Subject: Protein purification system, about 100 a year

We equip university and biotech protein labs and want our own bench-top liquid chromatography system with a fraction collector. One person should be able to take a cell extract to pure fractions without moving it between instruments.

It must blend two buffers, each at up to 40 mL/min without pulsing and against 200 bar. Each buffer line should switch between two bottles. Samples go in from a loop, or straight from a large flask. After the column we need conductivity, and UV absorbance at any wavelength from 200 to 400 nm with a bandwidth of 15 nm at most. The stream then goes to one of at least six destinations, the collector being one.

The collector fills at least 100 test tubes of 16 x 125 mm and a couple of larger bottles. It reaches the next tube within a second, and must also accept vessels up to 200 mm tall.

Bench space is tight: 1.1 m wide including the room that moving parts need, 650 mm deep, under a shelf 750 mm up. The running buffers, in two 1 L GL45 bottles, count within that. Nobody should have to lift a piece over 20 kg.

Expect salt buffers, dilute acid and 1 M caustic. A leak of 20 mL must be noticed, and must stay out of the electrics. The pump drives should last 10,000 hours; seals may be changed sooner.

Please use 1/16 inch capillary with 10-32 coned ports, an IEC C14 mains inlet and LAN. Supply is 230 V, 260 W for the whole system. IEC 61010-1 applies.

We aim for 12,000 euros a system in parts and labour.

**Design reasoning**

## What 200 bar and a crowded bench ask for

Three demands shape everything. The pumps must hold 200 bar smoothly. The system must stand in 1.1 m by 650 mm under a 750 mm shelf. No piece may weigh more than 20 kg. At 100 systems a year, 12,000 euros leaves no room for moulds or for three different pumps, so I look for pieces that repeat.

## Two equal boxes, one on the other

A single cabinet for pumps, detector and valves would weigh about 32 kg by estimate, too much to lift. Two modules side by side, with the collector's sweep and the outlet valve, take about 1.32 m. So the modules stack. Each is 361 mm wide and 208 mm high, with the same floor pan, lid, sides, front frame and rear panel in 1.5 mm sheet, laser cut and bent. The lower module holds the binary pump. The upper has three bays for UV detector, injection valve and sample pump, and each bay slides out forwards once its cable is unplugged under the lid and four screws are out. A shallow tray on top carries the buffer bottles. The conductivity monitor and outlet valve hang on the sides.

## Flow from two small pistons

A syringe of 30 mm bore would need 14 kN at 200 bar (707 mm² x 20 MPa) and must stop to refill. A 6.35 mm piston needs 633 N. I put two in series in each head. An eccentric with 1.5 mm throw drives the first, which sweeps 31.7 mm² x 3 mm = 95 µL a turn, or 50 mL/min at 530 rpm. A profiled cam drives the second, which stores half of each stroke and gives it back while the first refills.

The liquid takes 20 MPa x 95 µL / 2π = 0.30 N m at the cam. With seals, rollers and springs I estimate 0.7 N m. A NEMA 23 stepper through a 3 to 1 belt is rated at 0.75 N m there at full speed, so this is the tightest margin among the drives.

The cams are case-hardened and run on hardened rollers with full needle sets. At 4.9 kN capacity, about 670 N load and 833 rpm, a roller lasts (4.9/0.67)^(10/3) million turns, about 15,000 h.

Each chamber is a turned titanium inlay in a milled stainless block. Its wall sees about 33 MPa round the chamber, about 52 MPa where the wider seal bore meets the flats, and about 100 MPa at the edge of the 1 mm cross hole, against a yield of 275 MPa. The main chamber's load returns each turn; at 50 ± 50 MPa it uses 50/345 + 50/170 = 0.44 of the fatigue limit. Four M4 screws hold the head. The seals' 10 mm bores push with 2 x 1,570 N, or 785 N a screw; an M4 yields at 1,840 N even in class A2-50.

The same drive and head serve pump A, pump B and the sample pump, which triples the batch of their milled and ground pieces.

## Valves that seal harder than the liquid pushes

A rotary shear valve passes the stream with little dead volume. Its PPSU rotor turns on a lapped 316 steel face; PPSU has no fibres to score it. Six disc springs press with 1,900 N on a 9.5 mm land. After the lift of the liquid in the grooves, (1,900 - 255) N / 58 mm² = 28 MPa remains, above the liquid's 20 MPa. Turning it takes 0.3 x 1,900 N x 3.2 mm = 1.8 N m, and the geared stepper is rated at 2.3 N m. The outlet valve uses the same body and drive with eight positions.

## Light for the flow cell

A deuterium lamp shines through a 1 mm slit onto a concave grating of 1,200 lines/mm. A like slit stands 60 mm away, so the band is at most 833 nm x 1/60 x cos 22° = 13 nm. A 0.9 degree stepper with a 5 to 1 belt turns the grating. The lamp has its own finned house and fan, apart from the optics.

## One arm over a standing rack

A gantry would need a rail on each side of the rack, and its whole bridge would have to rise for tall vessels. One column with a swinging arm needs one clamp. The nozzle travels from 85 to 282 mm from the axis and 51 degrees each way. The rack's farthest tube lies at 275 mm and its nearest at 86.5 mm, so all 110 tubes are reached.

Both motors stay in the column. One turns the hub at 3.75 to 1. The other drives the carriage through a shaft inside the hub, and has to turn along with the swing to hold the reach. I estimate the arm's inertia at 0.04 kg m². At 10 rad/s² it takes 0.4 of the rated 0.75 N m, and a step of one tube in the inner row takes 0.3 s. The carriage bears 0.2 kg and moves about 0.3 kg in all; 5 m/s² needs 1.5 N plus drag, and the drive is rated at 24 N. Neither axis lifts weight, so neither has a brake.

Height is set by hand over 113 mm, on two posts with bushes 132 mm apart.

## Where a leak goes

Each module has a sloping tray under its fittings, with a leak sensor beside the drain. A 1.5 mm weir makes a pool of about 10 mL round the sensor before any runs off. The buffer tray and upper leak tray drip into funnels that feed the tray below. The outlet valve hangs outside these trays, so a sintered nylon chute is glued to its unit under the ports. It falls by 5 degrees and ends over the lower module's tray. If its 50 cm² floor keeps a film of 0.5 mm, that is 2.5 mL, and 17.5 of 20 mL go on to a sensor whose pool takes 10. These leak trays, the guides and the carriage are sintered nylon, as a mould would be spread over 400 pieces a year at most. The collector's larger drip tray is vacuum formed over a simple tool. The rack's floor has 40 drain holes between the tubes, as a closed one would hold a leak back.

## Boards, leads and bought parts

Four controller boards and seven drive boards, each of one type, run every motor and valve. Motors, belts, bearings, rail, supplies, lamp, flow cell, check valves and fittings are bought. Leads pass walls with their plugs on, through slots that slit grommets then close. A one-way cable chain runs beside the arm and doubles back in a trough under the turret's cap.

## Building and servicing

Pump drives, heads, valves and optics are built aside. Boards and supply go on the floor pan, then the rear panel and the front with its drives. The lid closes last, when every lead is plugged in. The collector's column grows from its head outwards, and the handle closes the posts. A pump head comes off with four screws from the front, a stator with three.

## Check against the brief

- Flow of 40 mL/min: 50 swept; to be tested at pressure, with the motor's thin margin; if it stalls, it needs a stronger motor. Pulsing: not shown, as water shrinks by 0.9% at 200 bar and the flow dips while the main chamber is compressed; a speed correction has to be worked out.
- 200 bar: the calculated parts hold; the whole path is to be tested. Creep of the rotor's land is the main doubt: how soon it costs 0.3 mm, which leaves 24 MPa, has to be measured.
- Two bottles a line, loop or flask: met, once the user has fitted the tubes and a sample loop.
- UV range and bandwidth: the grating turns as far as 500 nm and the band is 13 nm, both calculated; to be tested.
- Destinations: met, eight.
- Tubes and bottles: met, 110 tubes and two bottles. Two more bottles stand beyond the swing and need tubes from the outlet valve.
- Next tube in 1 s: 0.3 s calculated; to be tested.
- Vessels of 200 mm: met, 257 mm under the raised carriage with the rack out.
- Width: met, 0.96 m with the sweep. Depth: met, about 550 mm, which leaves 100 mm for plugs. Height: met, 667 mm with bottles.
- 20 kg a piece: the heaviest is estimated at under 18 kg; to be weighed.
- Leak of 20 mL: to be tested at the module fronts and the outlet valve. That it stays out of the electrics isn't shown; a spray test must tell whether the bays' vents need baffles. Missed at the conductivity monitor, which hangs outside the trays, and at the collector, whose tray has no sensor and whose rack lies flat on a level floor. The buffer tray's level floor can hold 20 mL as a film, so a leak there may go unnoticed too. The monitor needs a drip tray with a sensor of its own, as the arm sweeps where a chute would run; the tray's room behind that sweep and the lead's way to a board have to be worked out. The collector's tray needs a sensor, whose lead must follow the column up and down. The floors of the collector's and buffer trays need a fall to their drains, with ribs on which rack and bottles stand level; fall, ribs and the new heights of rack and bottles have to be worked out together.
- Chemicals: to be tested. The piston guides and the collector's drain block are milled from 316 stainless steel, as caustic left standing would attack aluminium. That costs about 0.8 kg a system, and machining time.
- 10,000 h: rollers calculated at 15,000 h; cams, camshaft bearings, rod bushes and belt to be tested.
- Ports, C14 inlet and LAN: met on the modules; collector and outlet valve have LAN, but run from desk adapters that aren't in the model and must be chosen with C14 inlets.
- 260 W and IEC 61010-1: to be tested. With all three pumps at full load 260 W is probably exceeded: they and the detector take up to 9.4 A x 24 V = 226 W, before losses, valves, boards and collector. The controllers must hold the sample pump back then.
- Cost: not costed. The common housing, the repeated pump and boards, and the mould-free plastics serve it.

The user must lay the drain hoses and, for now, hold the column when loosening its clamp. It could drop on a hand, so springs must carry its weight. For that the column has to be weighed, and springs that pull evenly over its 113 mm need a place near the posts, clear of turret and plugs.

The model that follows doesn't have the column's springs, the monitor's drip tray, the two further leak sensors or the sloping tray floors with their ribs yet; all must be in it before release.

design.py (build123d, millimetres) builds the pieces and their assembly, and ends with product, the parts list, where each made piece names the folder of its shop programs. Its other words: bodies: what moves as one, the first standing still; joins: how the copies of a body hold; joints: a tree, each at 0 in the pose drawn; stops: copies that meet at the end of a range; couples: gears, screws, belts and cables; followers: pushed along until they touch; springs: their two ends; cables: drawn only; order: each copy with the way it comes from, and how far; show: about six seconds of the product at work; slings: cloth or cord fast to two bodies; yearly: how many are made in a year; spec: the ratings, loads, sizes and flows of such a product; drives: what moves each axis; tools: tool points with their payload. Part 1 of 6:

FILE: design.py
"""Protein purification chromatograph: binary pump, three-bay unit, eluent tray, two side units and a polar fraction collector."""

import math
from collections import defaultdict
from contextlib import contextmanager

from build123d import *


UP, DOWN, FRONT, REAR, RIGHT, LEFT = (0, 0, 1), (0, 0, -1), (0, -1, 0), (0, 1, 0), (1, 0, 0), (-1, 0, 0)
BOTH = (-1, 1)
CUT = Mode.SUBTRACT

# ---- Sheet, threads and fits
SHEET = 1.5
BEND = 1.5  # inside radius of every bend
FOLD = SHEET + BEND  # from the outside of a flange to where the flat begins
MID = SHEET / 2
PORT = 4.83  # capillary ports, 10-32 UNF
PITCH = {2.5: 0.45, 3: 0.5, 4: 0.7, PORT: 0.794, 5: 0.8, 6: 1, 8: 1, 10: 1}  # M8 and M10 are fine threads
CORE = {2.5: 2.05, 3: 2.5, 4: 3.3, PORT: 4.05, 5: 4.2, 6: 5, 8: 7, 10: 9}
CLEAR = {2.5: 2.9, 3: 3.4, 4: 4.5, 5: 5.5}
SINK = {3: 6.2, 4: 7.5, 5: 9.5}  # counterbores for cap screws
PORT_DEPTH, PORT_BORE, PORT_FLOOR, PASSAGE = 5.5, 6.7, 10.5, 1
CONE_D, CONE_ANGLE, TUBE_SEAT = CORE[PORT], 40, 1.65  # the standard 10-32 coned port
CONE_END = 2  # the cone is milled down to its cutter's diameter, and ends in a short relief for the fitting's tip
COUNTERSINK = 6.72  # ISO 10642 M3
CLINCH_HOLE = {3: 4.2, 4: 5.4}
PILOT = 2.2  # for 2.9 tapping screws in nylon
LEAD_IN, PIN_PRESS, SEAT_PRESS, SLIP = 0.5, 0.03, 0.01, 0.02
BEARINGS = {"6000": (10, 15.1, 26, 8), "6804": (20, 23.8, 32, 7), "688": (8, 10.6, 16, 5)}  # bore, inner ring, outside, width

# ---- Module housing, with its front cover off: x from its middle, y from the front edge of its sides, z from the bench
WIDTH, HEIGHT, CASE_DEPTH, NOSE = 361, 208, 481, 42
HALF = WIDTH / 2
FOOT_H = 12
FLOOR = FOOT_H + SHEET
LOW_SEAM, HIGH_SEAM, SEAM = 50, 174, 0.3
SIDE_Z = (LOW_SEAM + HIGH_SEAM) / 2
WALL_HALF, WALL_FLANGE = 177.5, 17
WINDOW_HALF, WINDOW_LOW, WINDOW_HIGH = 166, 45, 177
GUIDE_X, GUIDE_TOP, GUIDE_SCREW_X, GUIDE_SCREW_Z, GUIDE_DEPTH = 168.5, 175, 173, 50, 22
SIDE_SCREWS = [(s * GUIDE_SCREW_X, SIDE_Z + k * GUIDE_SCREW_Z) for s in BOTH for k in BOTH]
FLANGE_SCREW_X, FLANGE_SCREW_Y = 120, 11
CASE_SCREWS = [(s * FLANGE_SCREW_X, y) for y in (FLANGE_SCREW_Y, CASE_DEPTH - FLANGE_SCREW_Y) for s in BOTH]
FEET = [(s * 148, y) for s in BOTH for y in (40, 440)]
MOUNT_Y, MONITOR_MOUNT_Y = (25, 95), (115, 185)  # nuts for side units
INTAKE, INTAKE_Y, INTAKE_PITCH, INTAKE_COUNT = (60, 4), 240, 16, 17  # air slots in the floor
RAIL_DEPTH, RAIL_LOW, RAIL_SEAT = 36, 190, -16
RAIL_SCREWS = [(x, 199) for x in (-GUIDE_SCREW_X, -62, 62, GUIDE_SCREW_X)]
COMB_HALF, COMB_Y, COMB_LOW, COMB_SCREW_X = 56, -26, 198, 50
FUNNEL_HALF, FUNNEL_Y = 9, (-37, -9)  # the comb's plain middle is a funnel under the drain of whatever stands on the module
TAIL_BORE, TAIL_D, TAIL_BARB, TAIL_L, HOSE_WAY = 4, 6.5, 7.5, 10, 11  # tails for drain hose 6 x 9
STATUS_X, STATUS_Z, STATUS_Y, STATUS_SIZE, STATUS_SCREW_X = 127, 197, -31.5, (78, 13), 35.5
LAMP_X, LAMP_Z, LAMP_SLOT, LENS_T, LENS_PLAY = (102, 115, 128), 200, (11, 4), 2, 0.4
KEY_X, KEY_SLOT = 147.5, (22, 4)
STATUS_WAY, LEAK_WAY, CROSS_WAY, REAR_WAY = (140, 196), (30, 26), (30, 30), (-150, 60)  # holes for cables
WAY_SLOT, WAY_D = (21, 7), 12  # leads go through with their plugs on: JST PH to 8 ways (17.8 x 4.5) through the slot, to 4 ways (10.8 over corners) through the hole
GROMMET_RIM, GROMMET_LIP, LEAK_SLOT = 2, 1.2, (11, 6)  # the grommets are slit, and follow their leads; the tray's own slot passes the sensor's 3-way plug
LEAK_HALF, LEAK_DEPTH, LEAK_LIP, LEAK_WALL = 178, NOSE, 25.5, 2
LEAK_DRAIN, STUB_D, STUB_L, STUB_BORE = (0, 11 - LEAK_DEPTH), 9, 4, 6
LEAK_FALL, WEIR_H, ELBOW_D, ELBOW_Z = 2, 1.5, 13, 5.5
OVERFLOW = (20, 20)  # width and sill of the notch in the lip: a blocked drain spills forward, 3 under the cable slot
LEAK_SCREWS = [(x, 28.5) for x in (-166, 0, 166)]
FAN_AT, FAN_HOLES, FAN_DEPTH = (-90, 125), 71.5, 25
INLET_AT, INLET_BODY, INLET_HOLES = (120, 100), (27, 47), 40  # IEC 60320 C14
LAN_AT, LAN_BODY, LAN_HOLES = (-10, 70), (15, 17), 28  # RJ45
EARTH_AT, PAN_EARTH_AT = (70, 120), (163, 360)
SUPPLY_AT, SUPPLY_SIZE, SUPPLY_HOLES = (70, 375), (159, 97, 30), 78
CONTROLLER_AT, PUMP_BOARDS = (-80, 380), [(-80, 298), (5, 298)]
BOARD_SIZE, BOARD_T, STANDOFF, BOARD_GAP = (70, 50), 1.6, 6, 18
BOARD_HOLES = [(i * 31, k * 21) for i in BOTH for k in BOTH]
CONTROLLER_PLUGS = {"bus 1": (-17, -20), "bus 2": (0, -20), "bus 3": (17, -20), "power": (20, 17), "LAN": (5, 20), "fan": (-12, 20), "panel": (30, -5), "leak": (30, 10), "probe": (-30, 1)}
DRIVE_PLUGS = {"bus": (0, 20), "motor 1": (-17, -20), "motor 2": (17, -20), "sensor 1": (0, -20), "sensor 2": (-30, -8), "sensor 3": (-30, 8), "output 1": (30, -9), "output 2": (30, 0), "output 3": (30, 9)}
PLUG_H, PLUG_RISE, PLUG_EDGE = 10, 5, 28  # a mated JST XH plug, and the bend of its wires
POWER_CRIMP, POWER_MOUTH, POWER_H = 25, 33, 5  # the JST VH power plug lies flat, and its wires leave over the board's edge
BRIDGE_WEB, BRIDGE_TOP, BRIDGE_FOOT = 135, 104, 155  # y of the cross members
BRIDGE_SCREWS = [(x, 147) for x in (-80, 40)]

# ---- Bays
BAY, FACE_LOW, FACE_HIGH = 112, 33, 187
BAY_SCREWS = [(s * 28, z) for s in BOTH for z in (38, 182)]
PANEL_SCREWS = [(s * BAY + x, z) for s in BOTH for x, z in BAY_SCREWS]
VENT, VENT_PITCH, VENT_COUNT, VENT_Z, VENT_ROW = (10, 3), 5.9, 18, 159, 13
TRAY_TOP, TRAY_LOW, TRAY_HALF, TRAY_DEPTH, TRAY_BOARD_Y = 59, 47, 50, 300, 262
TRAY_SCREW_X, TRAY_SCREW_Y, LAMP_SUPPLY_Y = 20, 95, 185
SAMPLE_HEAD, SAMPLE_SENSOR, BAY_VALVE_Z, BAY_VALVE_Y = (6, 91), (-39, 113), 89, 42
SAMPLE_Y = 13.5  # the sample pump's head stands so far back in its face that its fittings hang over the leak tray

# ---- Binary pump front
PANEL_Y, PANEL_HALF = 26, 164.2
RECESS_LOW, RECESS_HIGH, LEDGE_FALL = WINDOW_LOW + 2, WINDOW_HIGH - 2, 10  # the recess's floor falls so many degrees, and drips over the frame's sill into the leak tray
HEADS = [(-64.5, 132), (27.5, 132)]
SENSOR_AT, MIXER_AT, FLUSH_AT, FLUSH_PORT_X = (-140, 126), (-108, 76), (-18.5, 166), 7
SELECTORS, SELECTOR_PORT_X, SELECTOR_SCREW_X, SPARE_SCREW = [(122, 163), (122, 148)], 14, 25, (122, 130)
MIXER_PORT_X, MIXER_SCREW_Z, MIXER_H, MIXER_FLANGE, MIXER_HALF, MIXER_BORE_H, MIXER_BORE = 11, 12, 28, 4, 18, 14, 3
MIXER_ELEMENTS = 6

# ---- Pump head and drive: from the head's middle on the front sheet
HEAD_W, HEAD_H, HEAD_R = 52, 42, 4
GUIDE_L, FLUSH_L, FEED_L = 28, 10, 20
HEAD_L = GUIDE_L + FLUSH_L + FEED_L
PISTON_X, PISTON_D, PISTON_L, PISTON_BACK, PISTON_FLANGE = 10.5, 6.35, 49, -1.5, 3
HEAD_SCREWS = [(i * 19.5, k * 15) for i in BOTH for k in BOTH]
HEAD_SINK, STACK_SCREW_Z, STACK_SINK = 4, 14, 3.5
INLAY_D, INLAY_NOSE, INLAY_STEP, INLAY_FLAT, INLAY_SEAT, CHAMBER_D, CHAMBER_L = 17, 15, 4, 7.5, 4, 7.4, 15
SEAL_D, SEAL_L, RING_L, PISTON_WAY = 10, 3, 2, 6.6
SUPPORT_D, WASH_BORE = 12, 7  # the support ring spreads the seal's 940 N over the flushing block: 13 MPa
WASH_GLAND, WASH_CORD, GUIDE_WEEP_Z = (16, 1.15), 1.5, 26  # an O-ring round it, squeezed 23% on the inlay, shuts the wash in; what passes the rear seal drips out of the guide
HEAD_PINS, HEAD_PIN_D, HEAD_PIN_L, HEAD_PIN_IN = [(s * 21.5, 7) for s in BOTH], 3, 24, 6  # dowels line up the three blocks
WASH_D, WASH_Z, WASH_THREAD, WASH_NIPPLE = 2.5, 5.5, 8, 6
SPRING_ROOM, SPRING_D, SPRING_WIRE, SPRING_FREE, SPRING_COILS = 24, 11.5, 1.4, 28, 7  # 33 to 47 N over the stroke
SPRING_L = SPRING_ROOM + PISTON_BACK - PISTON_FLANGE
BUSHING_H, BUSHING_THREAD, BUSHING_AF, CARTRIDGE_D, CARTRIDGE_L = 8.5, 11, 13, 6, 10
BUSHING_AT = HEAD_H / 2 + 0.5  # it bears on its cartridge, and stays clear of the block
BUSHING_RELIEF = (8.5, -2, 0)  # diameter and both ends
FRAME_HALF, FRAME_H, FRAME_WAIST, FRAME_END, FRAME_WALL, FRAME_SCREW_Z = 30, 32, 20, 101, 12, 27
FRAME_SCREWS = [(0, s * FRAME_SCREW_Z) for s in BOTH]
CHAMBER_HALF, CHAMBER_Y = 20, (47, 87)
CAM_COVER_Y, CAM_COVER_SCREWS = (40, 88.5), [(s * 25, y) for s in BOTH for y in (44, 84.5)]
CAM_Y, CAM_D, CAM_W, CAM_THROW = 70, 22, 7.6, 1.5  # the right piston sweeps 95 uL: 50 mL/min at 530 rpm
CAM_ENDS, CAM_SHOULDER, CAM_FILLET, CAM_FLOAT, DIMPLE = (-53, 33), 13, 1, 0.2, (3.1, 1)
JOURNAL_D, PULLEY_END_D, JOURNAL_END = 10.01, 9.98, -31
ROD_D, ROLLER_D, ROLLER_W, ROLLER_PIN, TINE = 16, 14, 8, 6, 8.5  # its needles bear 4.9 kN: 15,000 h at 200 bar and full speed
NEEDLE_D, NEEDLE_PLAY = 1.5, 0.03  # 0.018 to 0.026 are left on the m6 pin
ROLLER_BORE = ROLLER_PIN + 2 * NEEDLE_D + NEEDLE_PLAY
ROLLER_Y = CAM_Y - math.sqrt(((CAM_D + ROLLER_D) / 2) ** 2 - CAM_THROW**2)
ROD_L = ROLLER_Y + TINE - PISTON_BACK
BUSH_D, BUSH_L, BUSH_Y = 18, 15, (9, 30)
PLATE_T, PLATE_SCREWS = 3, [(y, s * 14) for y in (30, TRAY_SCREW_Y) for s in BOTH]
PUMP_BELT, PUMP_BELT_X = (3, 9, 60, 20, 85), -46.5  # pitch, width, teeth of both pulleys, teeth of the belt
DISC_D, DISC_T, FORK_Y = 40, 1, 96.5
NEMA17 = (42.3, 40, 31, 3, 22, 5, 24)  # flange, length, hole pitch, thread, pilot, shaft, shaft length
NEMA23 = (56.4, 56, 47.14, 4, 38.1, 6.35, 21)

# ---- Pressure sensor blocks: z forward from the sheet
SENSOR_D, SENSOR_L, SENSOR_PORT_Z, DRAIN_PORT_Z, SEAT_Z = 32, 44, 13, 17, 15.5
SENSOR_SCREWS, TRANSDUCER_WAY = [(0, s * 12) for s in BOTH], 6.6
WEEP_D, SENSOR_WEEP = 2, (235, 6)  # angle and height of the hole that lets a leak at the transducer out in front of the sheet
KNOB_D, KNOB_H, KNOB_FLUTES, FLUTE_D, PURGE_TIP = 15, 10, 12, 2.5, 3  # the tip shuts 200 bar with 140 N
PURGE_THREAD, PURGE_BORE, PURGE_BORE_L = 8, 10, 7
PURGE_RELIEF, PURGE_GROOVE = (6.5, 20, 22), (7.6, 23, 25)  # diameter and both ends, from the tip; the O-ring is squeezed 20%
PUMP_PORTS, SAMPLE_PORTS, FILTER_H = (70, 110, 270, 0), (90, 270, 20), 14  # the last angle is the drain's

# ---- Rotary valves: z forward from the sheet
VALVE_D, VALVE_L, VALVE_FLANGE_D, VALVE_FLANGE, VALVE_SCREW_X, VALVE_BORE = 42, 46, 54, 4, 24, 25
STATOR_D, STATOR_L, STATOR_SINK = 44, 17, 4
PORT_RINGS = {"Injection": (6, 10, 0), "Outlet": (8, 12.5, 22.5)}  # count, radius and first angle: 10 and 9.6 apart, for fittings and plugs with heads of 8
STATOR_SCREWS = [(17 * math.cos(math.radians(a)), 17 * math.sin(math.radians(a))) for a in (90, 225, 315)]  # a stator fits one way only
STATOR_PINS, STATOR_PIN_OUT = [(s * 16, 6) for s in BOTH], 2.5
ROTOR_D, ROTOR_T, DRIVER_HEAD, DRIVER_D, DRIVER_END, TANG, DRIVE_PIN_D = 23, 4, 7, 10, -7.5, 3, 2
DRIVE_PINS = [(0, 8.5), (-4, -7.5)]  # off the diameter, so that a rotor fits one way only
FACE_T, FACE_PINS, FACE_PIN_OUT = 3, [(0, s * 8.5) for s in BOTH], 3.2  # the rotor runs on a lapped steel face, which is pinned to the stator
ROTOR_Z = VALVE_L - FACE_T - ROTOR_T
DRIVER_GROOVE, VALVE_WEEP = (22.6, ROTOR_Z - 4.5, ROTOR_Z - 2.5), (3, 1.5)  # what passes the rotor is kept from the bearing by an O-ring, and drips from a groove so wide and deep under the stator, in front of the bay's face
INDEX_Z, MAGNET, HALL = -5.25, (2, 1.5), (4, 22)  # a Hall switch finds the driver's magnet at port 1 and at LOAD
LAND_D, LAND_H, GROOVE_R = 9.5, 0.5, 3  # 1900 N less the liquid's lift give 28 MPa on this land, and 24 after 0.3 of creep and wear; at a friction of 0.3 it turns with 1.8 N m
THRUST_H, DISC_SPRING_H, DISC_SPRINGS, GROOVE_W, GROOVE_DEPTH = 9, 1.5, 6, 1.1, 0.8
DISC_SPRING = (23, 10.2, 1.25, 1.9)  # outside, bore, thickness and free height; the driver's stem guides them with the play of DIN 2093
THRUST_Z = ROTOR_Z - DRIVER_HEAD - THRUST_H
VALVE_FLOOR = THRUST_Z - DISC_SPRINGS * DISC_SPRING_H
ADAPTER, ADAPTER_T, ADAPTER_SCREWS = (56, 52), 10, [(i * 20, k * 22.5) for i in BOTH for k in BOTH]
GEARBOX_SCREWS = [(i * 9.9, k * 9.9) for i in BOTH for k in BOTH]  # 28 pitch circle
GEARMOTOR_L, GEARBOX_SEAT = 84, 22.1

# ---- UV detector, from the middle of its bay
BEAM_X, BEAM_Z = 17, 90
CELL_SIZE, CELL_DEPTH, CELL_SCREWS = 54, 28, [(BEAM_X + 18, BEAM_Z + 18), (BEAM_X - 19, BEAM_Z - 19)]
OPTICS_X, OPTICS_END, OPTICS_FLOOR, OPTICS_TOP, OPTICS_LID = (-6.5, 48), 141, 72, 122, 3
OPTICS_ROOM, OPTICS_FEET = (-2, 42), [(TRAY_SCREW_X, 45), (TRAY_SCREW_X, TRAY_SCREW_Y)]
ROOM_Y, PARTITION, ROOM_R = (14, OPTICS_END - 6), (45, 51), 10.5  # the exit slit in the partition is the only way from the grating's room to the splitter's
CELL_WAY, OPTICS_WAY = (-11, 16), (25, 22)
DIODE_WAY = (BEAM_X + CELL_WAY[0], BEAM_Z + CELL_WAY[1])
OPTICS_SCREWS = [(x, y) for x in (-2, 43) for y in (8, 136)]
GRATING_Y, GRATING_SIZE, GRATING_T, GRATING_TURN, GRATING_RANGE = 108, 20, 5, -15, (-19, 1)  # drawn at zero order; 500 nm lies 18.1 degrees from there
HOLDER_LOW, HOLDER_HEAD, HOLDER_TOP, HOLDER_D, HOLDER_SHOULDER = 78, 105.5, 145, 24, 10.4
SPINDLE_D, SPINDLE_LOW, SPINDLE_FLANGE = 21, 110, (34, 3)
SPINDLE_TOP = OPTICS_TOP + OPTICS_LID + SPINDLE_FLANGE[1]
SPINDLE_SCREWS = [(13.5 * math.cos(math.radians(a)), 13.5 * math.sin(math.radians(a))) for a in (90, 210, 330)]
GRATING_BELT, GRATING_BELT_Z = (2, 6, 80, 16, 110), SPINDLE_TOP + 12  # with a 0.9 degree motor a step is 5 nm, its error 0.25 nm and a microstep 0.16 nm
FLAT_NEMA17 = (NEMA17[0], 25, *NEMA17[2:])
FILTER_R, FILTER_ANGLE, FILTER_SIZE, FILTER_LOW, FILTER_SCREW_R = 54, -58, (10, 14, 1), 86, 8.5  # it swings with the grating: clear of the exit slit to 300 nm, before it from 365 nm
ARM_MAGNET_R = 30  # at zero order the arm's magnet stands under a Hall switch in the lid, and it moves 10 away from it
SPLITTER_AT, REFERENCE_AT = (BEAM_X, 29), (32, 29)
EXIT_Y, EXIT_WAY, CELL_LENS_SEAT = 48, 5, 12
CELL_LENS = (10, 4, 14)  # diameter, thickness and radius: it gathers the exit slit's light into the cell
BEAM_ANGLE, LAMP_FROM, INLET_FROM, INLET_HALF, LIGHT_WAY = 240, 94, 69, 7.5, 8  # where the light comes from, and how far from the grating its lamp and inlet stand
SLIT, SLIT_D, SLIT_T, SLIT_SEAT = (1, 3), 9.5, 0.5, 3  # two like slits give cell and reference the same 13 nm band
LAMP_AT = (BEAM_X + LAMP_FROM * math.cos(math.radians(BEAM_ANGLE)), GRATING_Y + LAMP_FROM * math.sin(math.radians(BEAM_ANGLE)))
LAMP_SCREW_Y, HOUSE_D, HOUSE_BORE, HOUSE_FLOOR, HOUSE_TOP, HOUSE_FEET = 18, 42, 29, 76, 125, [(0, s * 7) for s in BOTH]
FIN_ROOT, FIN_GAP, FIN_GAPS_Z = 33, 3, (61, 66, 71, 76, 81, 96, 101, 106, 111)
LAMP_FAN_AT, LAMP_FAN, LAMP_FAN_T, LAMP_FAN_HOLES, LAMP_FAN_FEET = (-30, 88, 90), 40, 10, 32, [(-2 * TRAY_SCREW_X, TRAY_SCREW_Y), (-TRAY_SCREW_X, TRAY_SCREW_Y)]
DETECTOR_BOARD_AT, DETECTOR_SIZE, DETECTOR_HOLES = (21, 55), (44, 42), [(i * 18, k * 17) for i in BOTH for k in BOTH]
DETECTOR_PLUGS = {"signal": (-6.5, -16), "reference": (6.5, -16), "link": (0, 16)}

# ---- Side units
MONITOR_AT, MONITOR_D, MONITOR_H, MONITOR_SEAM, MONITOR_BORE, MONITOR_LEAD, MONITOR_BUSH, CLIP_H = (-211, 150, 74), 33, 95, 24, 29, 37, 5, 45  # it hangs behind the sweep of the collector's arm
MONITOR_SPIGOT, MONITOR_PASSAGE_Z, PROBE_D, PROBE_GAP = MONITOR_SEAM + 8, 13, 4, 1.1  # the electrodes' face is the roof of the passage, so the stream sweeps it and no air stays
PROBE_L, LEAD_SLOT = MONITOR_SPIGOT - MONITOR_PASSAGE_Z - PASSAGE / 2, 3
UNIT_AT, UNIT_W, UNIT_H, UNIT_DEPTH, UNIT_VALVE_Z, UNIT_BOARD_Y = (226, 20, 38), 80, 123, 153, 57, 110
DISPLAY_AT, DISPLAY, KEYS = (-12, 102), (34, 15), [(x, z) for x in (14, 29) for z in (95, 111)]
FOIL_Z, FOIL_T = (86, 121), 0.5
UNIT_FOOT, UNIT_FEET = (12, 2), [(s * 28, y) for s in BOTH for y in (10, UNIT_DEPTH - 10)]
UNIT_COVER_SCREWS, UNIT_FLOOR_SCREWS = {-1: [(y, UNIT_H - 10) for y in (20, 133)], 1: [(y, 7.5) for y in (20, 70)]}, [(0, 25), (0, 85)]
UNIT_LAN_AT, UNIT_JACK_AT = (-15, 85), (18, 85)
CHUTE_LOW, CHUTE_FALL = -6, 5  # the outlet valve's drip chute: height under the unit's middle, and degrees; its spout passes 2 over the leak tray's lip

# ---- Eluent tray, from the lid under it
ELUENT_TOP, FASCIA, FASCIA_STEP, LINER = 84, 7, 3, 2
LINER_LOW = FLOOR + 0.1  # formed walls come out a little thick
PANEL_FROM, PANEL_BELOW = -72, 9
SPOUT_AT, SPOUT_LOW, SPOUT_BORE, SPOUT_SPIGOT = (0, -16), 4, 5, 7  # it drains the basin into the funnel under it
SHELL_VENT_D, SHELL_VENTS = 5, [(s * (12 + 8.5 * k), 0) for s in BOTH for k in range(5)]  # in a row with the spout; they air the room under the liner
BOTTLES = [(-74, 130, 160), (66, 68, 112)]  # x, y, filled height
BOTTLE_D, BOTTLE_WALL, BOTTLE_SHOULDER, BOTTLE_H, NECK_D, CAP_LOW = 101, 3, 165, 226, 45, 200  # GL45 neck

# ---- Collector base: x from its middle, y and z as for the stack
BASE_X, BASE_HALF, BASE_Y, BASE_LOW, BASE_TOP, BASE_DECK = -394, 168, (-20, 400), 10, 22, 5
BASE_FEET = [(s * 151, y) for s in BOTH for y in (0, 380)]
DRAIN_Y, DRAIN_HALF, DRAIN_SCREWS, DRAIN_Z = -8, 12, [(s * 9, 12) for s in BOTH], 15
DRIP_HALF, DRIP_Y, DRIP_RIM, DRIP_LIP, DRIP_WALL = 178, (-28, 292), 45, 36, 2
DRIP_FLOOR = BASE_TOP + DRIP_WALL
RACK_X, RACK_W, RACK_DEPTH, RACK_WINDOW, RACK_PLATE = -35, 221, 200, (192, 63, 114), 2
TUBE_D, TUBE_L, TUBE_PITCH, TUBE_COUNT = 16, 125, 19, (11, 10)
RACK_TABS, RACK_TAB = (-84, 0, 84), 20
RACK_POSTS, RACK_LOW_POST, RACK_HIGH_POST = [(i * 4.5 * TUBE_PITCH, k * 4 * TUBE_PITCH) for i in BOTH for k in BOTH], 35, 70
PEG_D, PEG_WALL, PEG_L, PEG_HOLE = 8, 1, 2.5, 8.5  # the tray lifts off its pegs under the lowest column
RACK_PEG, RACK_PEGS = (14, 4, 9), [(-3.5 * TUBE_PITCH, -2 * TUBE_PITCH), (3.5 * TUBE_PITCH, 0)]  # foot, tip and height; the rack seats one way only
RACK_TOP = DRIP_FLOOR + SHEET + RACK_LOW_POST + RACK_HIGH_POST + 2 * RACK_PLATE
SHELF_X, SHELF_NOTCHES, JAR_X, JAR_Y, JAR_D, JAR_H = (79, 176), (80, 262), 126, (40, 108, 176, 244), 52, 118
SHELF_STUDS = [(JAR_X, DRIP_Y[0] + 7), (DRIP_HALF - 7, 220)]  # they drop into the tray's rim, one way only
AXIS_X, AXIS_Y = -33, 272
POST_X, POST_Y, POST_D, POST_LOW, POST_TOP = 45, 100, 10, 16, 311  # from the swing axis
POST_SEAT, POST_WAY, POST_SLEEVE = 10.05, 10.5, (14, 1.5)
POST_BUSH, DRAG_ROOM = (12, 10), 1.8  # bushes 132 apart don't cock; an O-ring under each upper one slows the column's fall
HANDLE_LOW, HANDLE_TOP, HANDLE_HALF, HANDLE_T, NAME_PLATE, NAME_PLATE_T = 303, 325, 56, 16, (76, 13), 1

# ---- Column and turret: from the swing axis
COLUMN_D, COLUMN_WALL, COLUMN_LOW, COLUMN_TOP, COLUMN_FLOOR = 118, 2, 48, 195, 8
COLUMN_BORE = COLUMN_D - 2 * COLUMN_WALL
FLOOR_MID = COLUMN_LOW + COLUMN_FLOOR / 2
FLOOR_SCREW_ANGLES, HEAD_SCREW_ANGLES, COLUMN_LAN_Z, LAN_WINDOW, COLUMN_JACK = (30, 150, 270), (40, 140), 78, 18, (125, 75)
YOKE_LOW, YOKE_TOP, YOKE_HALF, YOKE_BACK, YOKE_SEAT, YOKE_SCREW_X, CLAMP_Z = 150, 190, 56, 109, 70, 8, 163
HEAD_TOP, HEAD_PLATE, HEAD_LOW, DECK_Z, DECK_T = 189, 10, 170.5, 140, 4
HEAD_MID = HEAD_TOP - HEAD_PLATE / 2
DECK_POSTS = [(i * 44, k * 20) for i in BOTH for k in BOTH]
HUB_LOW, HUB_FLANGE_D, HUB_SPIGOT_D, HUB_TOP = 154, 41, 22, 199
HUB_SCREWS = [(16 * math.cos(math.radians(a)), 16 * math.sin(math.radians(a))) for a in (0, 105, 255)]
SHAFT_D, SHAFT_Z = 8, (137, 220)
SWING_BELT, SWING_BELT_Z = (2, 6, 60, 16, 74), 158.5
REACH_BELT, REACH_BELT_Z = (2, 6, 20, 20, 52), 149
CROSS_BELT, CROSS_BELT_Z = (2, 6, 20, 20, 43), 214.7
ARM_BELT, ARM_BELT_Z = (2, 6, 20, 20, 324), 206.7
MOTOR_SLOT, KEY_WAY = (3, 1), 4.5  # each motor slides so far in to take its belt, and out to tension it; a key reaches its screws through the head
HOME_AT, COLUMN_WAY = (-38, 0), (-34, 14)
CABLE_R, CABLE_ANGLE, CABLE_HOLE = 38.5, -15, 8  # the turret's cables hang through an arc in the head, and bow above the deck
CABLE_WAY = (CABLE_R * math.cos(math.radians(CABLE_ANGLE)), CABLE_R * math.sin(math.radians(CABLE_ANGLE)))
STOP_R, STOP_PIN, STOP_PLAY = 50, (4, 20), 0.4  # a pin in the head runs in an arc of the turret plate, and ends the swing
TURRET_LOW, TURRET_TOP, TURRET_D = 196, 201, 139
CAP_D, CAP_Z, CAP_WALL, CAP_SCREW_Z, CAP_BRACKET_X, CAP_FOOT_X = 146, (193, 235), 2.5, 213, 70, 60
NOTCH_X, NOTCH_S = (-38, 12), 46

# ---- Arm: it points to -y, and S is the distance along it from the swing axis
SWING, SWING_RANGE = -12, (-51, 51)  # all tubes and the two front bottles; the rear bottles take tubes from the outlet valve
ARM_X, ARM_W, ARM_Z, ARM_WALL, ARM_S = -23, 26, (202, 232), 2, (22, 313)
BEAM_LOW, BEAM_TOP, BEAM_HALF, BEAM_S, BEAM_FOOT = 224, 229.5, 10.7, (-27, 311), (-41, -14)
BEAM_SCREWS = [(-6, 21), (6, 21), (0, -20), (0, -36)]
COVER_SCREW_S, IDLER_S, IDLER_SEAT, REACH_HOME_S = (28, 86, 286), 304, 226.5, 52
NOZZLE, REACH = 143, (85, 282)
BLOCK_BEHIND, BLOCK_L, BLOCK_FACE, BUFFER = 7, 29, 214, 2  # 9 mm miniature profile rail
RAIL_S = (REACH[0] - BLOCK_BEHIND - BLOCK_L / 2, REACH[1] - BLOCK_BEHIND + BLOCK_L / 2)
RAIL_HOLE_S = [76.5 + 20 * k for k in range(11)]
RAIL_SCREW_S = RAIL_HOLE_S[::2]
BLOCK_SCREWS = [(i * 7.5, k * 5) for i in BOTH for k in BOTH]
SLIDER_PLATE, SLIDER_LOW, SLIDER_HALF, JAW_X, CLAMP_X, CLAMP_SCREWS = 211.7, 195, 14, 5.4, 8.8, [(s * 10.5, 199.7) for s in BOTH]
HOUSING_Z, HOUSING_Y, HOUSING_ROOF, HOUSING_SCREW_Y = (168, 201), (-9, 25), 191, 5
DIVERTER_Z, DIVERTER_HALF, DIVERTER_SCREW_Z = (196, 222), 6.5, (199.5, 218.5)
COUNTER_Z, COUNTER_X, COUNTER_SCREWS, LED_AT = (168, 181), 11, [(8, 171.5), (8, 177.5)], (-14.5, 174)
FLAG_TOP, FLAG_Y = 208.5, 31  # the carriage's flag comes under the home sensor 4 before the inner buffer

# ---- Cable chain: it bends one way only, and runs straight beside the arm into a trough under the cap, where it doubles back
CHAIN_X, CHAIN_W, CHAIN_Z, CHAIN_WALL, CHAIN_PITCH, CHAIN_BEND = 1, 8, (207, 222), 1.2, 10, 10
CHAIN_L = 233  # 23 links and the two brackets
CHAIN_END, CHAIN_TONGUE, CHAIN_HOLES = 30, 14, (4, 10.5)  # from the nozzle to its moving end; the brackets at both ends
TROUGH_TURN, LANE_X, LANE_Y = -15, 14.5, (-48.5, 53)  # the trough is turned so far that it passes the cross pulley; x and y are its own, and the chain's bend travels from y -48 to 50
TROUGH_WALL, TROUGH_PLAY, TROUGH_TOP, ANCHOR_TONGUE = 1.5, 0.3, 220, 9
RETURN_X = LANE_X + 2 * CHAIN_BEND
ANCHOR_SCREW, TROUGH_SCREWS = (RETURN_X, LANE_Y[0] - ANCHOR_TONGUE / 2), [(4.5, -35), (4.5, 35), (44.5, 28)]
LUG_SCREWS, LUG_Z = [(CHAIN_X, CHAIN_END - y) for y in CHAIN_HOLES], (215.5, CHAIN_Z[1] - CHAIN_WALL)


# ================================================================ Features

def block(x, y, z, r=0, along=Axis.Z, mode=Mode.ADD):
    """A box between two limits on each axis, with the edges along one axis rounded."""
    (x0, x1), (y0, y1), (z0, z1) = sorted(x), sorted(y), sorted(z)
    box = Solid.make_box(x1 - x0, y1 - y0, z1 - z0, Plane((x0, y0, z0)))
    add(box.fillet(r, box.edges().filter_by(along)) if r else box, mode=mode)


def span(half, middle=0):
    return middle - half, middle + half


def facing(points, way):
    return [Plane(point, z_dir=way).location for point in points]


def on_top(points, z):
    return [(x, y, z) for x, y in points]


def on_front(points, y):
    return [(x, y, z) for x, z in points]


def on_side(points, x):
    return [(x, y, z) for y, z in points]


def around(middle, points):
    return [(middle[0] + a, middle[1] + b) for a, b in points]


def square(pitch):
    return [(i * pitch / 2, k * pitch / 2) for i in BOTH for k in BOTH]


def polar(r, angle):
    return r * math.cos(math.radians(angle)), r * math.sin(math.radians(angle))


def boss(points, way, d, height):
    with Locations(*facing(points, way)):
        Cylinder(d / 2, height, align=(Align.CENTER, Align.CENTER, Align.MIN))


def drill(points, way, d, depth, lead_in=0):
    """Holes into the face that looks this way."""
    with Locations(*facing(points, way)):
        Cylinder(d / 2, depth, align=(Align.CENTER, Align.CENTER, Align.MAX), mode=CUT)
        if lead_in:
            Cone(d / 2, d / 2 + lead_in, lead_in, align=(Align.CENTER, Align.CENTER, Align.MAX), mode=CUT)


def tap(points, way, d, depth):
    """Blind threads, drilled two and a half pitches deeper."""
    drill(points, way, d, depth)
    drill(points, way, CORE[d], depth + 2.5 * PITCH[d])


def counterbore(points, way, d, sink, depth):
    drill(points, way, CLEAR[d], depth)
    drill(points, way, SINK[d], sink)


def cable_slots(points, y, depth=SHEET, size=WAY_SLOT):
    """Level slots, from this y to the rear."""
    with BuildSketch(Plane.XZ.offset(-y)) as slots, Locations(*points):
        SlotOverall(*size)
    extrude(slots.sketch, amount=depth, dir=REAR, mode=CUT)


def cone_depth(d):
    """How far under a port's mouth its cone has this diameter."""
    return PORT_BORE + (CONE_D - d) / 2 / math.tan(math.radians(CONE_ANGLE / 2))


def port(points, way, depth=0):
    """10-32 UNF coned ports for 1/16 inch capillary: thread, the cone that closes the fitting's nose on the tube, the tube's seat, and the passage."""
    drill(points, way, PORT, PORT_DEPTH)
    drill(points, way, CORE[PORT], PORT_BORE)
    for spot in facing(points, way):
        add(spot * Solid.make_cone(CONE_END / 2, CONE_D / 2, cone_depth(CONE_END) - PORT_BORE, Plane.XY.offset(-cone_depth(CONE_END))), mode=CUT)
    drill(points, way, CONE_END, round(cone_depth(TUBE_SEAT), 1))
    drill(points, way, TUBE_SEAT, PORT_FLOOR)
    if depth:
        drill(points, way, PASSAGE, depth)


def turned(*outline, mode=Mode.ADD):
    """A body of revolution about z, from its (diameter, z) corners."""
    revolve(Face(Wire.make_polygon([(d / 2, 0, z) for d, z in outline])), Axis.Z, mode=mode)


def folded(axis, limits, *corners):
    """A strip of sheet that follows these corners of its middle line, between two limits along the axis."""
    line = [Vector(*c) for c in corners]
    normals = [(b - a).normalized().cross(Vector(0, 0, 1)) for a, b in zip(line, line[1:])]
    steps = [normals[0], *((a + b) / (1 + a.dot(b)) for a, b in zip(normals, normals[1:])), normals[-1]]
    sides = {s: [p + step * (s * MID) for p, step in zip(line, steps)] for s in BOTH}
    face = Face(Wire.make_polygon(sides[1] + sides[-1][::-1]))
    for k in range(1, len(line) - 1):
        outer = 1 if normals[k - 1].cross(normals[k]).Z > 0 else -1
        for s, radius in ((outer, FOLD), (-outer, BEND)):
            face = face.fillet_2d(radius, [face.vertices().sort_by_distance(sides[s][k])[0]])
    plane, way = {"x": (Plane.YZ.offset(limits[0]), RIGHT), "y": (Plane.XZ.offset(-limits[0]), REAR), "z": (Plane.XY.offset(limits[0]), UP)}[axis]
    extrude(plane * face, amount=limits[1] - limits[0], dir=way)


def tapered(half, y, r, low, high, mode=Mode.ADD, steep=0):
    """A rounded rectangle that is drawn in by an inset at each of two heights: low and high are (z, inset). A steep front is drawn in so much less at its foot."""
    wires = []
    for (z, inset), front in ((low, y[0] - steep), (high, y[0])):
        face = Face.make_rect(2 * (half - inset), y[1] - front - 2 * inset, Plane((0, (front + y[1]) / 2, z)))
        wires.append(face.fillet_2d(r - inset, face.vertices()).outer_wire())
    add(Solid.make_loft(wires, ruled=True), mode=mode)


def hose_tail(spot, way):
    with BuildPart() as tail:
        turned((TAIL_BORE, 0), (TAIL_D, 0), (TAIL_D, TAIL_L / 2), (TAIL_BARB, TAIL_L / 2), (TAIL_D - 0.5, TAIL_L), (TAIL_BORE, TAIL_L))
    add(facing([spot], way)[0] * tail.part)


def level(part, z):
    """The edges that lie at this height."""
    return part.edges().filter_by(lambda e: abs(e.bounding_box().min.Z - z) < 0.01 and e.bounding_box().size.Z < 0.01)


def arc_slot(r, angles, width, z):
    """A slot about the z axis, with the middles of its round ends at these angles."""
    with BuildSketch(Plane.XY.offset(z)) as slot:
        SlotArc(Edge.make_circle(r, start_angle=angles[0], end_angle=angles[1]), width)
    return slot.sketch


def belt_span(belt):
    """Pitch radii of both pulleys, their centre distance, and the angle at which the strands close in."""
    pitch, _, first, second, teeth = belt
    r1, r2, centres = first * pitch / math.tau, second * pitch / math.tau, pitch * teeth / 2
    for _ in range(40):
        lean = math.asin((r1 - r2) / centres)
        centres = (pitch * teeth - math.pi * (r1 + r2) - 2 * lean * (r1 - r2)) / (2 * math.cos(lean))
    return r1, r2, centres, lean


MOTOR_Y = CAM_Y + belt_span(PUMP_BELT)[2]
SWING_MOTOR_Y, REACH_MOTOR_Y = -belt_span(SWING_BELT)[2], belt_span(REACH_BELT)[2]
GRATING_MOTOR_Y = GRATING_Y + belt_span(GRATING_BELT)[2]
MOTOR_SCREWS = [spot for y in (SWING_MOTOR_Y, REACH_MOTOR_Y) for spot in around((0, y), square(NEMA17[2]))]


# ================================================================ Module housing

def make_floor_pan():
    with BuildPart() as pan:
        folded("y", (0, CASE_DEPTH), (MID - HALF, LOW_SEAM), (MID - HALF, FOOT_H + MID), (HALF - MID, FOOT_H + MID), (HALF - MID, LOW_SEAM))
        supply = around(SUPPLY_AT, [(s * SUPPLY_HOLES / 2, 0) for s in BOTH])
        drill(on_top(CASE_SCREWS + BRIDGE_SCREWS + supply, FLOOR), UP, CLEAR[3], SHEET)
        drill(on_top(FEET, FLOOR), UP, CLINCH_HOLE[4], SHEET)
        drill(on_top([PAN_EARTH_AT], FLOOR), UP, 4, SHEET)
        drill(on_top([hole for at in (CONTROLLER_AT, *PUMP_BOARDS) for hole in around(at, BOARD_HOLES)], FLOOR), UP, CLINCH_HOLE[3], SHEET)
        with BuildSketch(Plane((0, INTAKE_Y, FOOT_H))), GridLocations(INTAKE_PITCH, 0, INTAKE_COUNT, 1):
            SlotOverall(*INTAKE, rotation=90)
        extrude(amount=SHEET, mode=CUT)
    return pan.part


def make_lid():
    with BuildPart() as lid:
        folded("y", (0, CASE_DEPTH), (MID - HALF, HIGH_SEAM), (MID - HALF, HEIGHT - MID), (HALF - MID, HEIGHT - MID), (HALF - MID, HIGH_SEAM))
        drill(on_top(CASE_SCREWS, HEIGHT), UP, CLEAR[3], SHEET)
    return lid.part


def make_side_panel():
    with BuildPart() as panel:
        folded("z", span(HIGH_SEAM - SIDE_Z - SEAM), (GUIDE_X, MID), (HALF - MID, MID), (HALF - MID, CASE_DEPTH - MID), (GUIDE_X, CASE_DEPTH - MID))
        screws = [(GUIDE_SCREW_X, s * GUIDE_SCREW_Z) for s in BOTH]
        drill(on_front(screws, 0), FRONT, CLEAR[3], SHEET)
        drill(on_front(screws, CASE_DEPTH), REAR, CLEAR[3], SHEET)
        drill([(HALF, y, 0) for y in MOUNT_Y + MONITOR_MOUNT_Y], RIGHT, CLINCH_HOLE[3], SHEET)
    return panel.part


def end_wall(y, inward):
    """The front or rear wall, with flanges for pan and lid."""
    wall, edge = y + inward * (SHEET + MID), y + inward * WALL_FLANGE
    folded("x", span(WALL_HALF), (edge, FLOOR + MID), (wall, FLOOR + MID), (wall, HEIGHT - SHEET - MID), (edge, HEIGHT - SHEET - MID))
    screws = [(s * FLANGE_SCREW_X, y + inward * FLANGE_SCREW_Y) for s in BOTH]
    drill(on_top(screws, FLOOR), DOWN, CLINCH_HOLE[3], SHEET)
    drill(on_top(screws, HEIGHT - SHEET), UP, CLINCH_HOLE[3], SHEET)
    drill(on_front(SIDE_SCREWS, y + inward * SHEET), (0, -inward, 0), CLINCH_HOLE[3], SHEET)


def make_front_frame():
    with BuildPart() as frame:
        end_wall(0, 1)
        block(span(WINDOW_HALF), (0, FOLD), (WINDOW_LOW, WINDOW_HIGH), 2, Axis.Y, CUT)
        drill(on_front(BAY_SCREWS + PANEL_SCREWS + RAIL_SCREWS + LEAK_SCREWS, SHEET), FRONT, CLINCH_HOLE[3], SHEET)
        cable_slots([STATUS_WAY, LEAK_WAY], SHEET)
    return frame.part


def lan_cutout(at, y):
    block(span(LAN_BODY[0] / 2 + 0.3, at[0]), (y - 2 * SHEET, y), span(LAN_BODY[1] / 2 + 0.3, at[1]), mode=CUT)
    drill([(at[0], y, at[1] + s * LAN_HOLES / 2) for s in BOTH], REAR, CLINCH_HOLE[3], 2 * SHEET)


def make_rear_panel():
    y = CASE_DEPTH - SHEET
    with BuildPart() as panel:
        end_wall(CASE_DEPTH, -1)
        with BuildSketch(Plane.XZ.offset(-y)):
            for k in range(-4, 5):  # fan grille
                with Locations((FAN_AT[0], FAN_AT[1] + 8 * k)):
                    SlotOverall(2 * round(math.sqrt(38**2 - (8 * k) ** 2)), 5)
            with Locations(INLET_AT):
                Rectangle(INLET_BODY[0] + 0.6, INLET_BODY[1] + 0.6)
        extrude(amount=SHEET, mode=CUT)
        drill(on_front(around(FAN_AT, square(FAN_HOLES)), y), REAR, CLEAR[4], SHEET)
        drill(on_front(around(INLET_AT, [(s * INLET_HOLES / 2, 0) for s in BOTH]), y), REAR, CLINCH_HOLE[3], SHEET)
        drill(on_front([EARTH_AT], y), REAR, 4, SHEET)
        cable_slots([REAR_WAY], y - SHEET)
        lan_cutout(LAN_AT, y)
    return panel.part


def make_front_rail():
    wall, front, cheek, plate, status = 2, -RAIL_DEPTH, 5, (-178, -72), (83, 178)
    with BuildPart() as rail:
        block(span(HALF), (front + 3, 0), (RAIL_LOW, HEIGHT), 2)
        for s in BOTH:
            block((s * (HALF - cheek), s * HALF), (front + 3, 0), (GUIDE_TOP + 1, RAIL_LOW + 4), 2)
        block(plate, (front, front + 6), (RAIL_LOW + 1, HEIGHT - 3), 2, Axis.Y)  # name plate
        block((plate[0], plate[0] + 22), (front, front + 6), (FACE_HIGH, RAIL_LOW + 5), 2, Axis.Y)
        block(status, (-NOSE, -8), (FACE_HIGH, HEIGHT - 2), 1.5, Axis.Y)
        block(span(4, STATUS_X), (front, front + 5), (FACE_HIGH - 9, FACE_HIGH + 4), 3.5, Axis.Y)  # eye for the cover's catch
        drill([(STATUS_X, front, FACE_HIGH - 5)], FRONT, 4, 5)
        block(span(COMB_HALF + 0.3), (front, -18), (COMB_LOW, HEIGHT), mode=CUT)  # seat of the capillary comb
        block(span(FUNNEL_HALF + 0.3), (front, FUNNEL_Y[1] + 0.3), (COMB_LOW, HEIGHT), mode=CUT)
        drill([(0, COMB_Y, COMB_LOW)], UP, HOSE_WAY, COMB_LOW - RAIL_LOW)
        block((-166, -69), (front + 5, 0), (RAIL_LOW + wall, HEIGHT - wall), mode=CUT)
        for s in BOTH:
            block((s * (FUNNEL_HALF + 3), s * (COMB_HALF - 1)), (-16, 0), (RAIL_LOW + wall, HEIGHT - wall), mode=CUT)
        block((status[0] + 3, 168), (wall - NOSE, 0), (RAIL_LOW - 0.5, HEIGHT - 4), mode=CUT)
        boss(on_front(RAIL_SCREWS, 0), REAR, 6.6, SHEET)
        counterbore(on_front(RAIL_SCREWS, -NOSE), FRONT, 3, NOSE + RAIL_SEAT + SHEET, NOSE + SHEET)
        board = [(STATUS_X + s * STATUS_SCREW_X, STATUS_Z) for s in BOTH]
        boss(on_front(board, wall - NOSE), REAR, 6, STATUS_Y + NOSE - wall)
        drill(on_front(board, STATUS_Y), REAR, PILOT, 9)
        drill([(s * COMB_SCREW_X, COMB_Y, COMB_LOW) for s in BOTH], UP, PILOT, 7)
        drill([(-143, front, 200)], FRONT, 4, 3)  # socket for the cover's pin
        with BuildSketch(Plane.XZ.offset(NOSE)):
            with Locations(*[(x, LAMP_Z) for x in LAMP_X]):
                SlotOverall(LAMP_SLOT[0] + LENS_PLAY, LAMP_SLOT[1] + LENS_PLAY)
            with Locations((KEY_X, LAMP_Z)):
                SlotOverall(KEY_SLOT[0] + LENS_PLAY, KEY_SLOT[1] + LENS_PLAY)
        extrude(amount=-wall, mode=CUT)
    return rail.part


def make_status_lens():
    with BuildPart() as lens:
        with BuildSketch():
            SlotOverall(*LAMP_SLOT)
        extrude(amount=LENS_T)
    return lens.part

def make_leak_tray():
    notch, recess, floor, top = 53, 12, FOOT_H + LEAK_WALL, FACE_LOW - 0.3
    with BuildPart() as tray:
        with BuildSketch(Plane.XY.offset(FOOT_H)) as plan:
            half = [(LEAK_HALF, 0), (LEAK_HALF, -LEAK_DEPTH), (notch + 3, -LEAK_DEPTH), (notch - 3, recess - LEAK_DEPTH)]
            Polygon(*[(-x, y) for x, y in half], *half[::-1], align=None)
            with Locations(LEAK_DRAIN):
                Circle(9)
            fillet(plan.vertices().filter_by(lambda v: v.Y < -1 and abs(v.X) > 20), 3)
        extrude(amount=LEAK_LIP - FOOT_H)
        with BuildSketch(Plane.XY.offset(floor)):
            add(plan.sketch_local)
            offset(amount=-LEAK_WALL)
        extrude(amount=LEAK_LIP, mode=CUT)
        with BuildSketch(Plane.XZ.offset(1)):  # the floor's fall
            Polygon((notch + 7, floor), (LEAK_HALF - 1, floor), (LEAK_HALF - 1, floor + LEAK_FALL), align=None)
            mirror(about=Plane.YZ)
        extrude(amount=LEAK_DEPTH - 2, dir=FRONT)
        with BuildSketch(Plane.YZ):  # back, against the frame; its top sheds forward what runs down the fronts
            Polygon((-LEAK_WALL, FLOOR + 3), (SHEET, FLOOR + 3), (SHEET, top), (-LEAK_WALL, top - 1.2), align=None)
        extrude(amount=LEAK_HALF - 2, both=True)
        for s in BOTH:  # pegs for the front cover
            boss([(s * (notch + 2), -10, FOOT_H + 1)], UP, 5, 18)
        boss([(*LEAK_DRAIN, FOOT_H - STUB_L)], UP, STUB_D, STUB_L + LEAK_WALL + WEIR_H)  # drain stub and weir
        drill([(*LEAK_DRAIN, floor + WEIR_H)], UP, STUB_BORE, STUB_L + LEAK_WALL + WEIR_H)
        block(span(OVERFLOW[0] / 2), (-LEAK_DEPTH, LEAK_DRAIN[1] + 4), (OVERFLOW[1], LEAK_LIP), mode=CUT)
        drill(on_front(LEAK_SCREWS, -LEAK_WALL), FRONT, CLEAR[3], LEAK_WALL + SHEET)
        cable_slots([LEAK_WAY], -LEAK_WALL, LEAK_WALL, LEAK_SLOT)
        cable_slots([LEAK_WAY], 0, SHEET, [size + GROMMET_RIM + 0.5 for size in WAY_SLOT])  # room for the grommet
    return tray.part


def make_waste_elbow():
    low = ELBOW_Z - TAIL_BORE / 2 - 0.5
    with BuildPart() as elbow:  # on the lowest tray's stub; its hose runs back under the module
        boss([(0, 0, FOOT_H)], DOWN, ELBOW_D, FOOT_H - low + 1.5)
        hose_tail((0, ELBOW_D / 2 - 1, ELBOW_Z), REAR)
        drill([(0, 0, FOOT_H)], UP, STUB_D + 0.2, STUB_L)
        drill([(0, 0, FOOT_H)], UP, STUB_BORE, FOOT_H - low)
        drill([(0, ELBOW_D / 2, ELBOW_Z)], REAR, TAIL_BORE, ELBOW_D / 2)
    return elbow.part


def make_side_guide():
    length, width = GUIDE_TOP - SIDE_Z, HALF - GUIDE_X
    with BuildPart() as guide:
        block((GUIDE_X, HALF), (-GUIDE_DEPTH, 0), span(length), 3, Axis.X)
        for k in range(-3, 4):  # slots that grip capillaries and tubes
            block(span(width, HALF), (-GUIDE_DEPTH, -8), span(1.5 if k % 2 else 0.8, 10 * k), mode=CUT)
        counterbore([(GUIDE_SCREW_X, -GUIDE_DEPTH, s * GUIDE_SCREW_Z) for s in BOTH], FRONT, 3, GUIDE_DEPTH - 6, GUIDE_DEPTH)
    return guide.part


def make_top_guide():
    height, wall, (front, rear) = HEIGHT - COMB_LOW, 1.5, [y - COMB_Y for y in FUNNEL_Y]
    with BuildPart() as guide:
        block(span(COMB_HALF), span(7), (0, height), 1.5)
        for k in (s * n for s in BOTH for n in range(2, 6)):
            block(span(1.5 if k % 2 else 0.8, 8.5 * k), span(7), (3, height), mode=CUT)
        block(span(FUNNEL_HALF), (front, rear), (0, height), 7)
        tapered(FUNNEL_HALF - wall, (front + wall, rear - wall), 7 - wall, (2, 4.5), (height, 0), CUT)
        hose_tail((0, 0, 0), DOWN)
        drill([(0, 0, height)], UP, TAIL_BORE, height)
        counterbore([(s * COMB_SCREW_X, 0, height) for s in BOTH], UP, 3, height - 3, height)
    return guide.part


def cross_member(top, x):
    folded("x", x, (BRIDGE_TOP, top - MID), (BRIDGE_WEB, top - MID), (BRIDGE_WEB, FLOOR + MID), (BRIDGE_FOOT, FLOOR + MID))
    drill(on_top(BRIDGE_SCREWS, FLOOR), DOWN, CLINCH_HOLE[3], SHEET)
    cable_slots([CROSS_WAY], BRIDGE_WEB - MID)


def make_bay_rail():
    with BuildPart() as rail:
        cross_member(TRAY_LOW, span(WINDOW_HALF + 2))
    return rail.part


def drive_feet(head_x, y):
    """Where a pump frame's rear wall is screwed down."""
    return [(head_x - SAMPLE_HEAD[0] + s * TRAY_SCREW_X, y + TRAY_SCREW_Y) for s in BOTH]


def make_drive_bridge():
    top = HEADS[0][1] - FRAME_H
    with BuildPart() as bridge:
        cross_member(top, (-105, 65))
        drill(on_top([spot for x, _ in HEADS for spot in drive_feet(x, PANEL_Y)], top), UP, CLEAR[3], SHEET)
    return bridge.part


# ================================================================ Fronts

def pump_cutout(at, y):
    drill(on_front(around(at, [(s * PISTON_X, 0) for s in BOTH]), y), FRONT, 13, SHEET)
    drill(on_front(around(at, HEAD_SCREWS + FRAME_SCREWS), y), FRONT, CLEAR[4], SHEET)


def sensor_cutout(at, y):
    drill(on_front([at], y), FRONT, TRANSDUCER_WAY, SHEET)
    drill(on_front(around(at, SENSOR_SCREWS), y), FRONT, CLEAR[3], SHEET)


def ledge(y):
    """The height of the middle of the recess's floor."""
    return RECESS_LOW + MID + (y - FOLD) * math.tan(math.radians(LEDGE_FALL))


def make_recess_cheek():
    back = PANEL_Y + SHEET
    with BuildPart() as cheek:  # welded tight to each end of the pump panel
        with BuildSketch() as outline:
            Polygon((0, ledge(0) - 1), (back, ledge(back) - 1), (back, RECESS_HIGH), (0, RECESS_HIGH), align=None)
            fillet(outline.vertices(), 1)
        extrude(amount=SHEET)
    return cheek.part


def make_pump_panel():
    back, high = PANEL_Y + MID, RECESS_HIGH - MID
    with BuildPart() as panel:  # its flanges lie in front of the frame, as the bay faces do
        folded("x", span(PANEL_HALF), (MID, FACE_HIGH), (MID, high), (back, high), (back, ledge(back)), (MID, ledge(MID)), (MID, FACE_LOW))
        drill(on_front(PANEL_SCREWS, 0), FRONT, CLEAR[3], SHEET)
        for head in HEADS:
            pump_cutout(head, PANEL_Y)
        sensor_cutout(SENSOR_AT, PANEL_Y)
        drill(on_front(around(FLUSH_AT, [(s * FLUSH_PORT_X, 0) for s in BOTH]), PANEL_Y), FRONT, CLEAR[5], SHEET)
        drill(on_front(around(MIXER_AT, [(0, s * MIXER_SCREW_Z) for s in BOTH]), PANEL_Y), FRONT, CLINCH_HOLE[3], SHEET)
        for x, z in SELECTORS:
            block(span(18.5, x), (PANEL_Y, PANEL_Y + SHEET), span(5.5, z), 1, Axis.Y, CUT)
            drill([(x + s * SELECTOR_SCREW_X, PANEL_Y, z) for s in BOTH], FRONT, CLINCH_HOLE[3], SHEET)
        drill(on_front([SPARE_SCREW], PANEL_Y), FRONT, CLINCH_HOLE[3], SHEET)  # screw and holes for a degasser
        drill([(97, PANEL_Y, 62 + 9 * k) for k in range(5)], FRONT, 2, SHEET)
    return panel.part


def bay_face(rows):
    with BuildSketch(Plane.XZ) as face:
        with Locations((0, (FACE_LOW + FACE_HIGH) / 2)):
            RectangleRounded(BAY - 2 * SEAM, FACE_HIGH - FACE_LOW, 1)
        with Locations((0, FACE_HIGH)):
            RectangleRounded(40, 18, 2, mode=CUT)  # finger notch
        with Locations(*[(0, VENT_Z - k * VENT_ROW) for k in range(rows)]), GridLocations(VENT_PITCH, 0, VENT_COUNT, 1):
            SlotOverall(*VENT, rotation=90, mode=CUT)
        with Locations(*BAY_SCREWS):
            Circle(CLEAR[3] / 2, mode=CUT)
    return face.sketch


def make_detector_face():
    with BuildPart() as face:
        extrude(bay_face(3), amount=SHEET, dir=REAR)
        drill(on_front(CELL_SCREWS, 0), FRONT, CLEAR[4], SHEET)
        drill([(BEAM_X, 0, BEAM_Z)], FRONT, 8, SHEET)  # for the light
        drill(on_front([DIODE_WAY], 0), FRONT, WAY_D, SHEET)
    return face.part


def make_valve_face():
    with BuildPart() as face:
        extrude(bay_face(1), amount=SHEET, dir=REAR)
        drill([(0, 0, BAY_VALVE_Z)], FRONT, STATOR_D + 1, SHEET)
        drill([(s * (VALVE_SCREW_X - 1), 0, BAY_VALVE_Z) for s in BOTH], FRONT, 6, SHEET)  # for the key that reaches the valve's flange screws
    return face.part


def make_sample_face():
    with BuildPart() as face:
        extrude(bay_face(1), amount=SHEET, dir=REAR)
        block(span(HEAD_W / 2 + 0.5, SAMPLE_HEAD[0]), (0, SHEET), span(HEAD_H / 2 + 0.5, SAMPLE_HEAD[1]), HEAD_R + 0.5, Axis.Y, CUT)
        drill(on_front(around(SAMPLE_HEAD, FRAME_SCREWS), 0), FRONT, CLEAR[4], SHEET)
        sensor_cutout(SAMPLE_SENSOR, 0)
    return face.part


def make_head_plate():
    with BuildPart() as plate:  # it takes the pump panel's place between the sample pump's head and drive
        block(span(FRAME_HALF), (0, SHEET), span(FRAME_H - 0.5), 3, Axis.Y)
        pump_cutout((0, 0), 0)
    return plate.part


def make_bay_tray():
    top, side = TRAY_TOP - MID, TRAY_HALF - MID
    with BuildPart() as tray:
        folded("y", (SHEET + FOLD + 1, TRAY_DEPTH), (-side, TRAY_LOW), (-side, top), (side, top), (side, TRAY_LOW))
        folded("x", span(TRAY_HALF - FOLD - 1), (SHEET + MID, TRAY_LOW), (SHEET + MID, top), (TRAY_DEPTH, top))
        drill([(s * TRAY_SCREW_X, y, TRAY_TOP) for s in BOTH for y in (TRAY_SCREW_Y, TRAY_SCREW_Y + SAMPLE_Y, LAMP_SUPPLY_Y)], UP, CLEAR[3], SHEET)
        drill(on_top([OPTICS_FEET[0], LAMP_FAN_FEET[0], *around(LAMP_AT, HOUSE_FEET)], TRAY_TOP), UP, CLEAR[3], SHEET)
        drill(on_top(around((0, TRAY_BOARD_Y), BOARD_HOLES), TRAY_TOP), UP, CLINCH_HOLE[3], SHEET)
    return tray.part
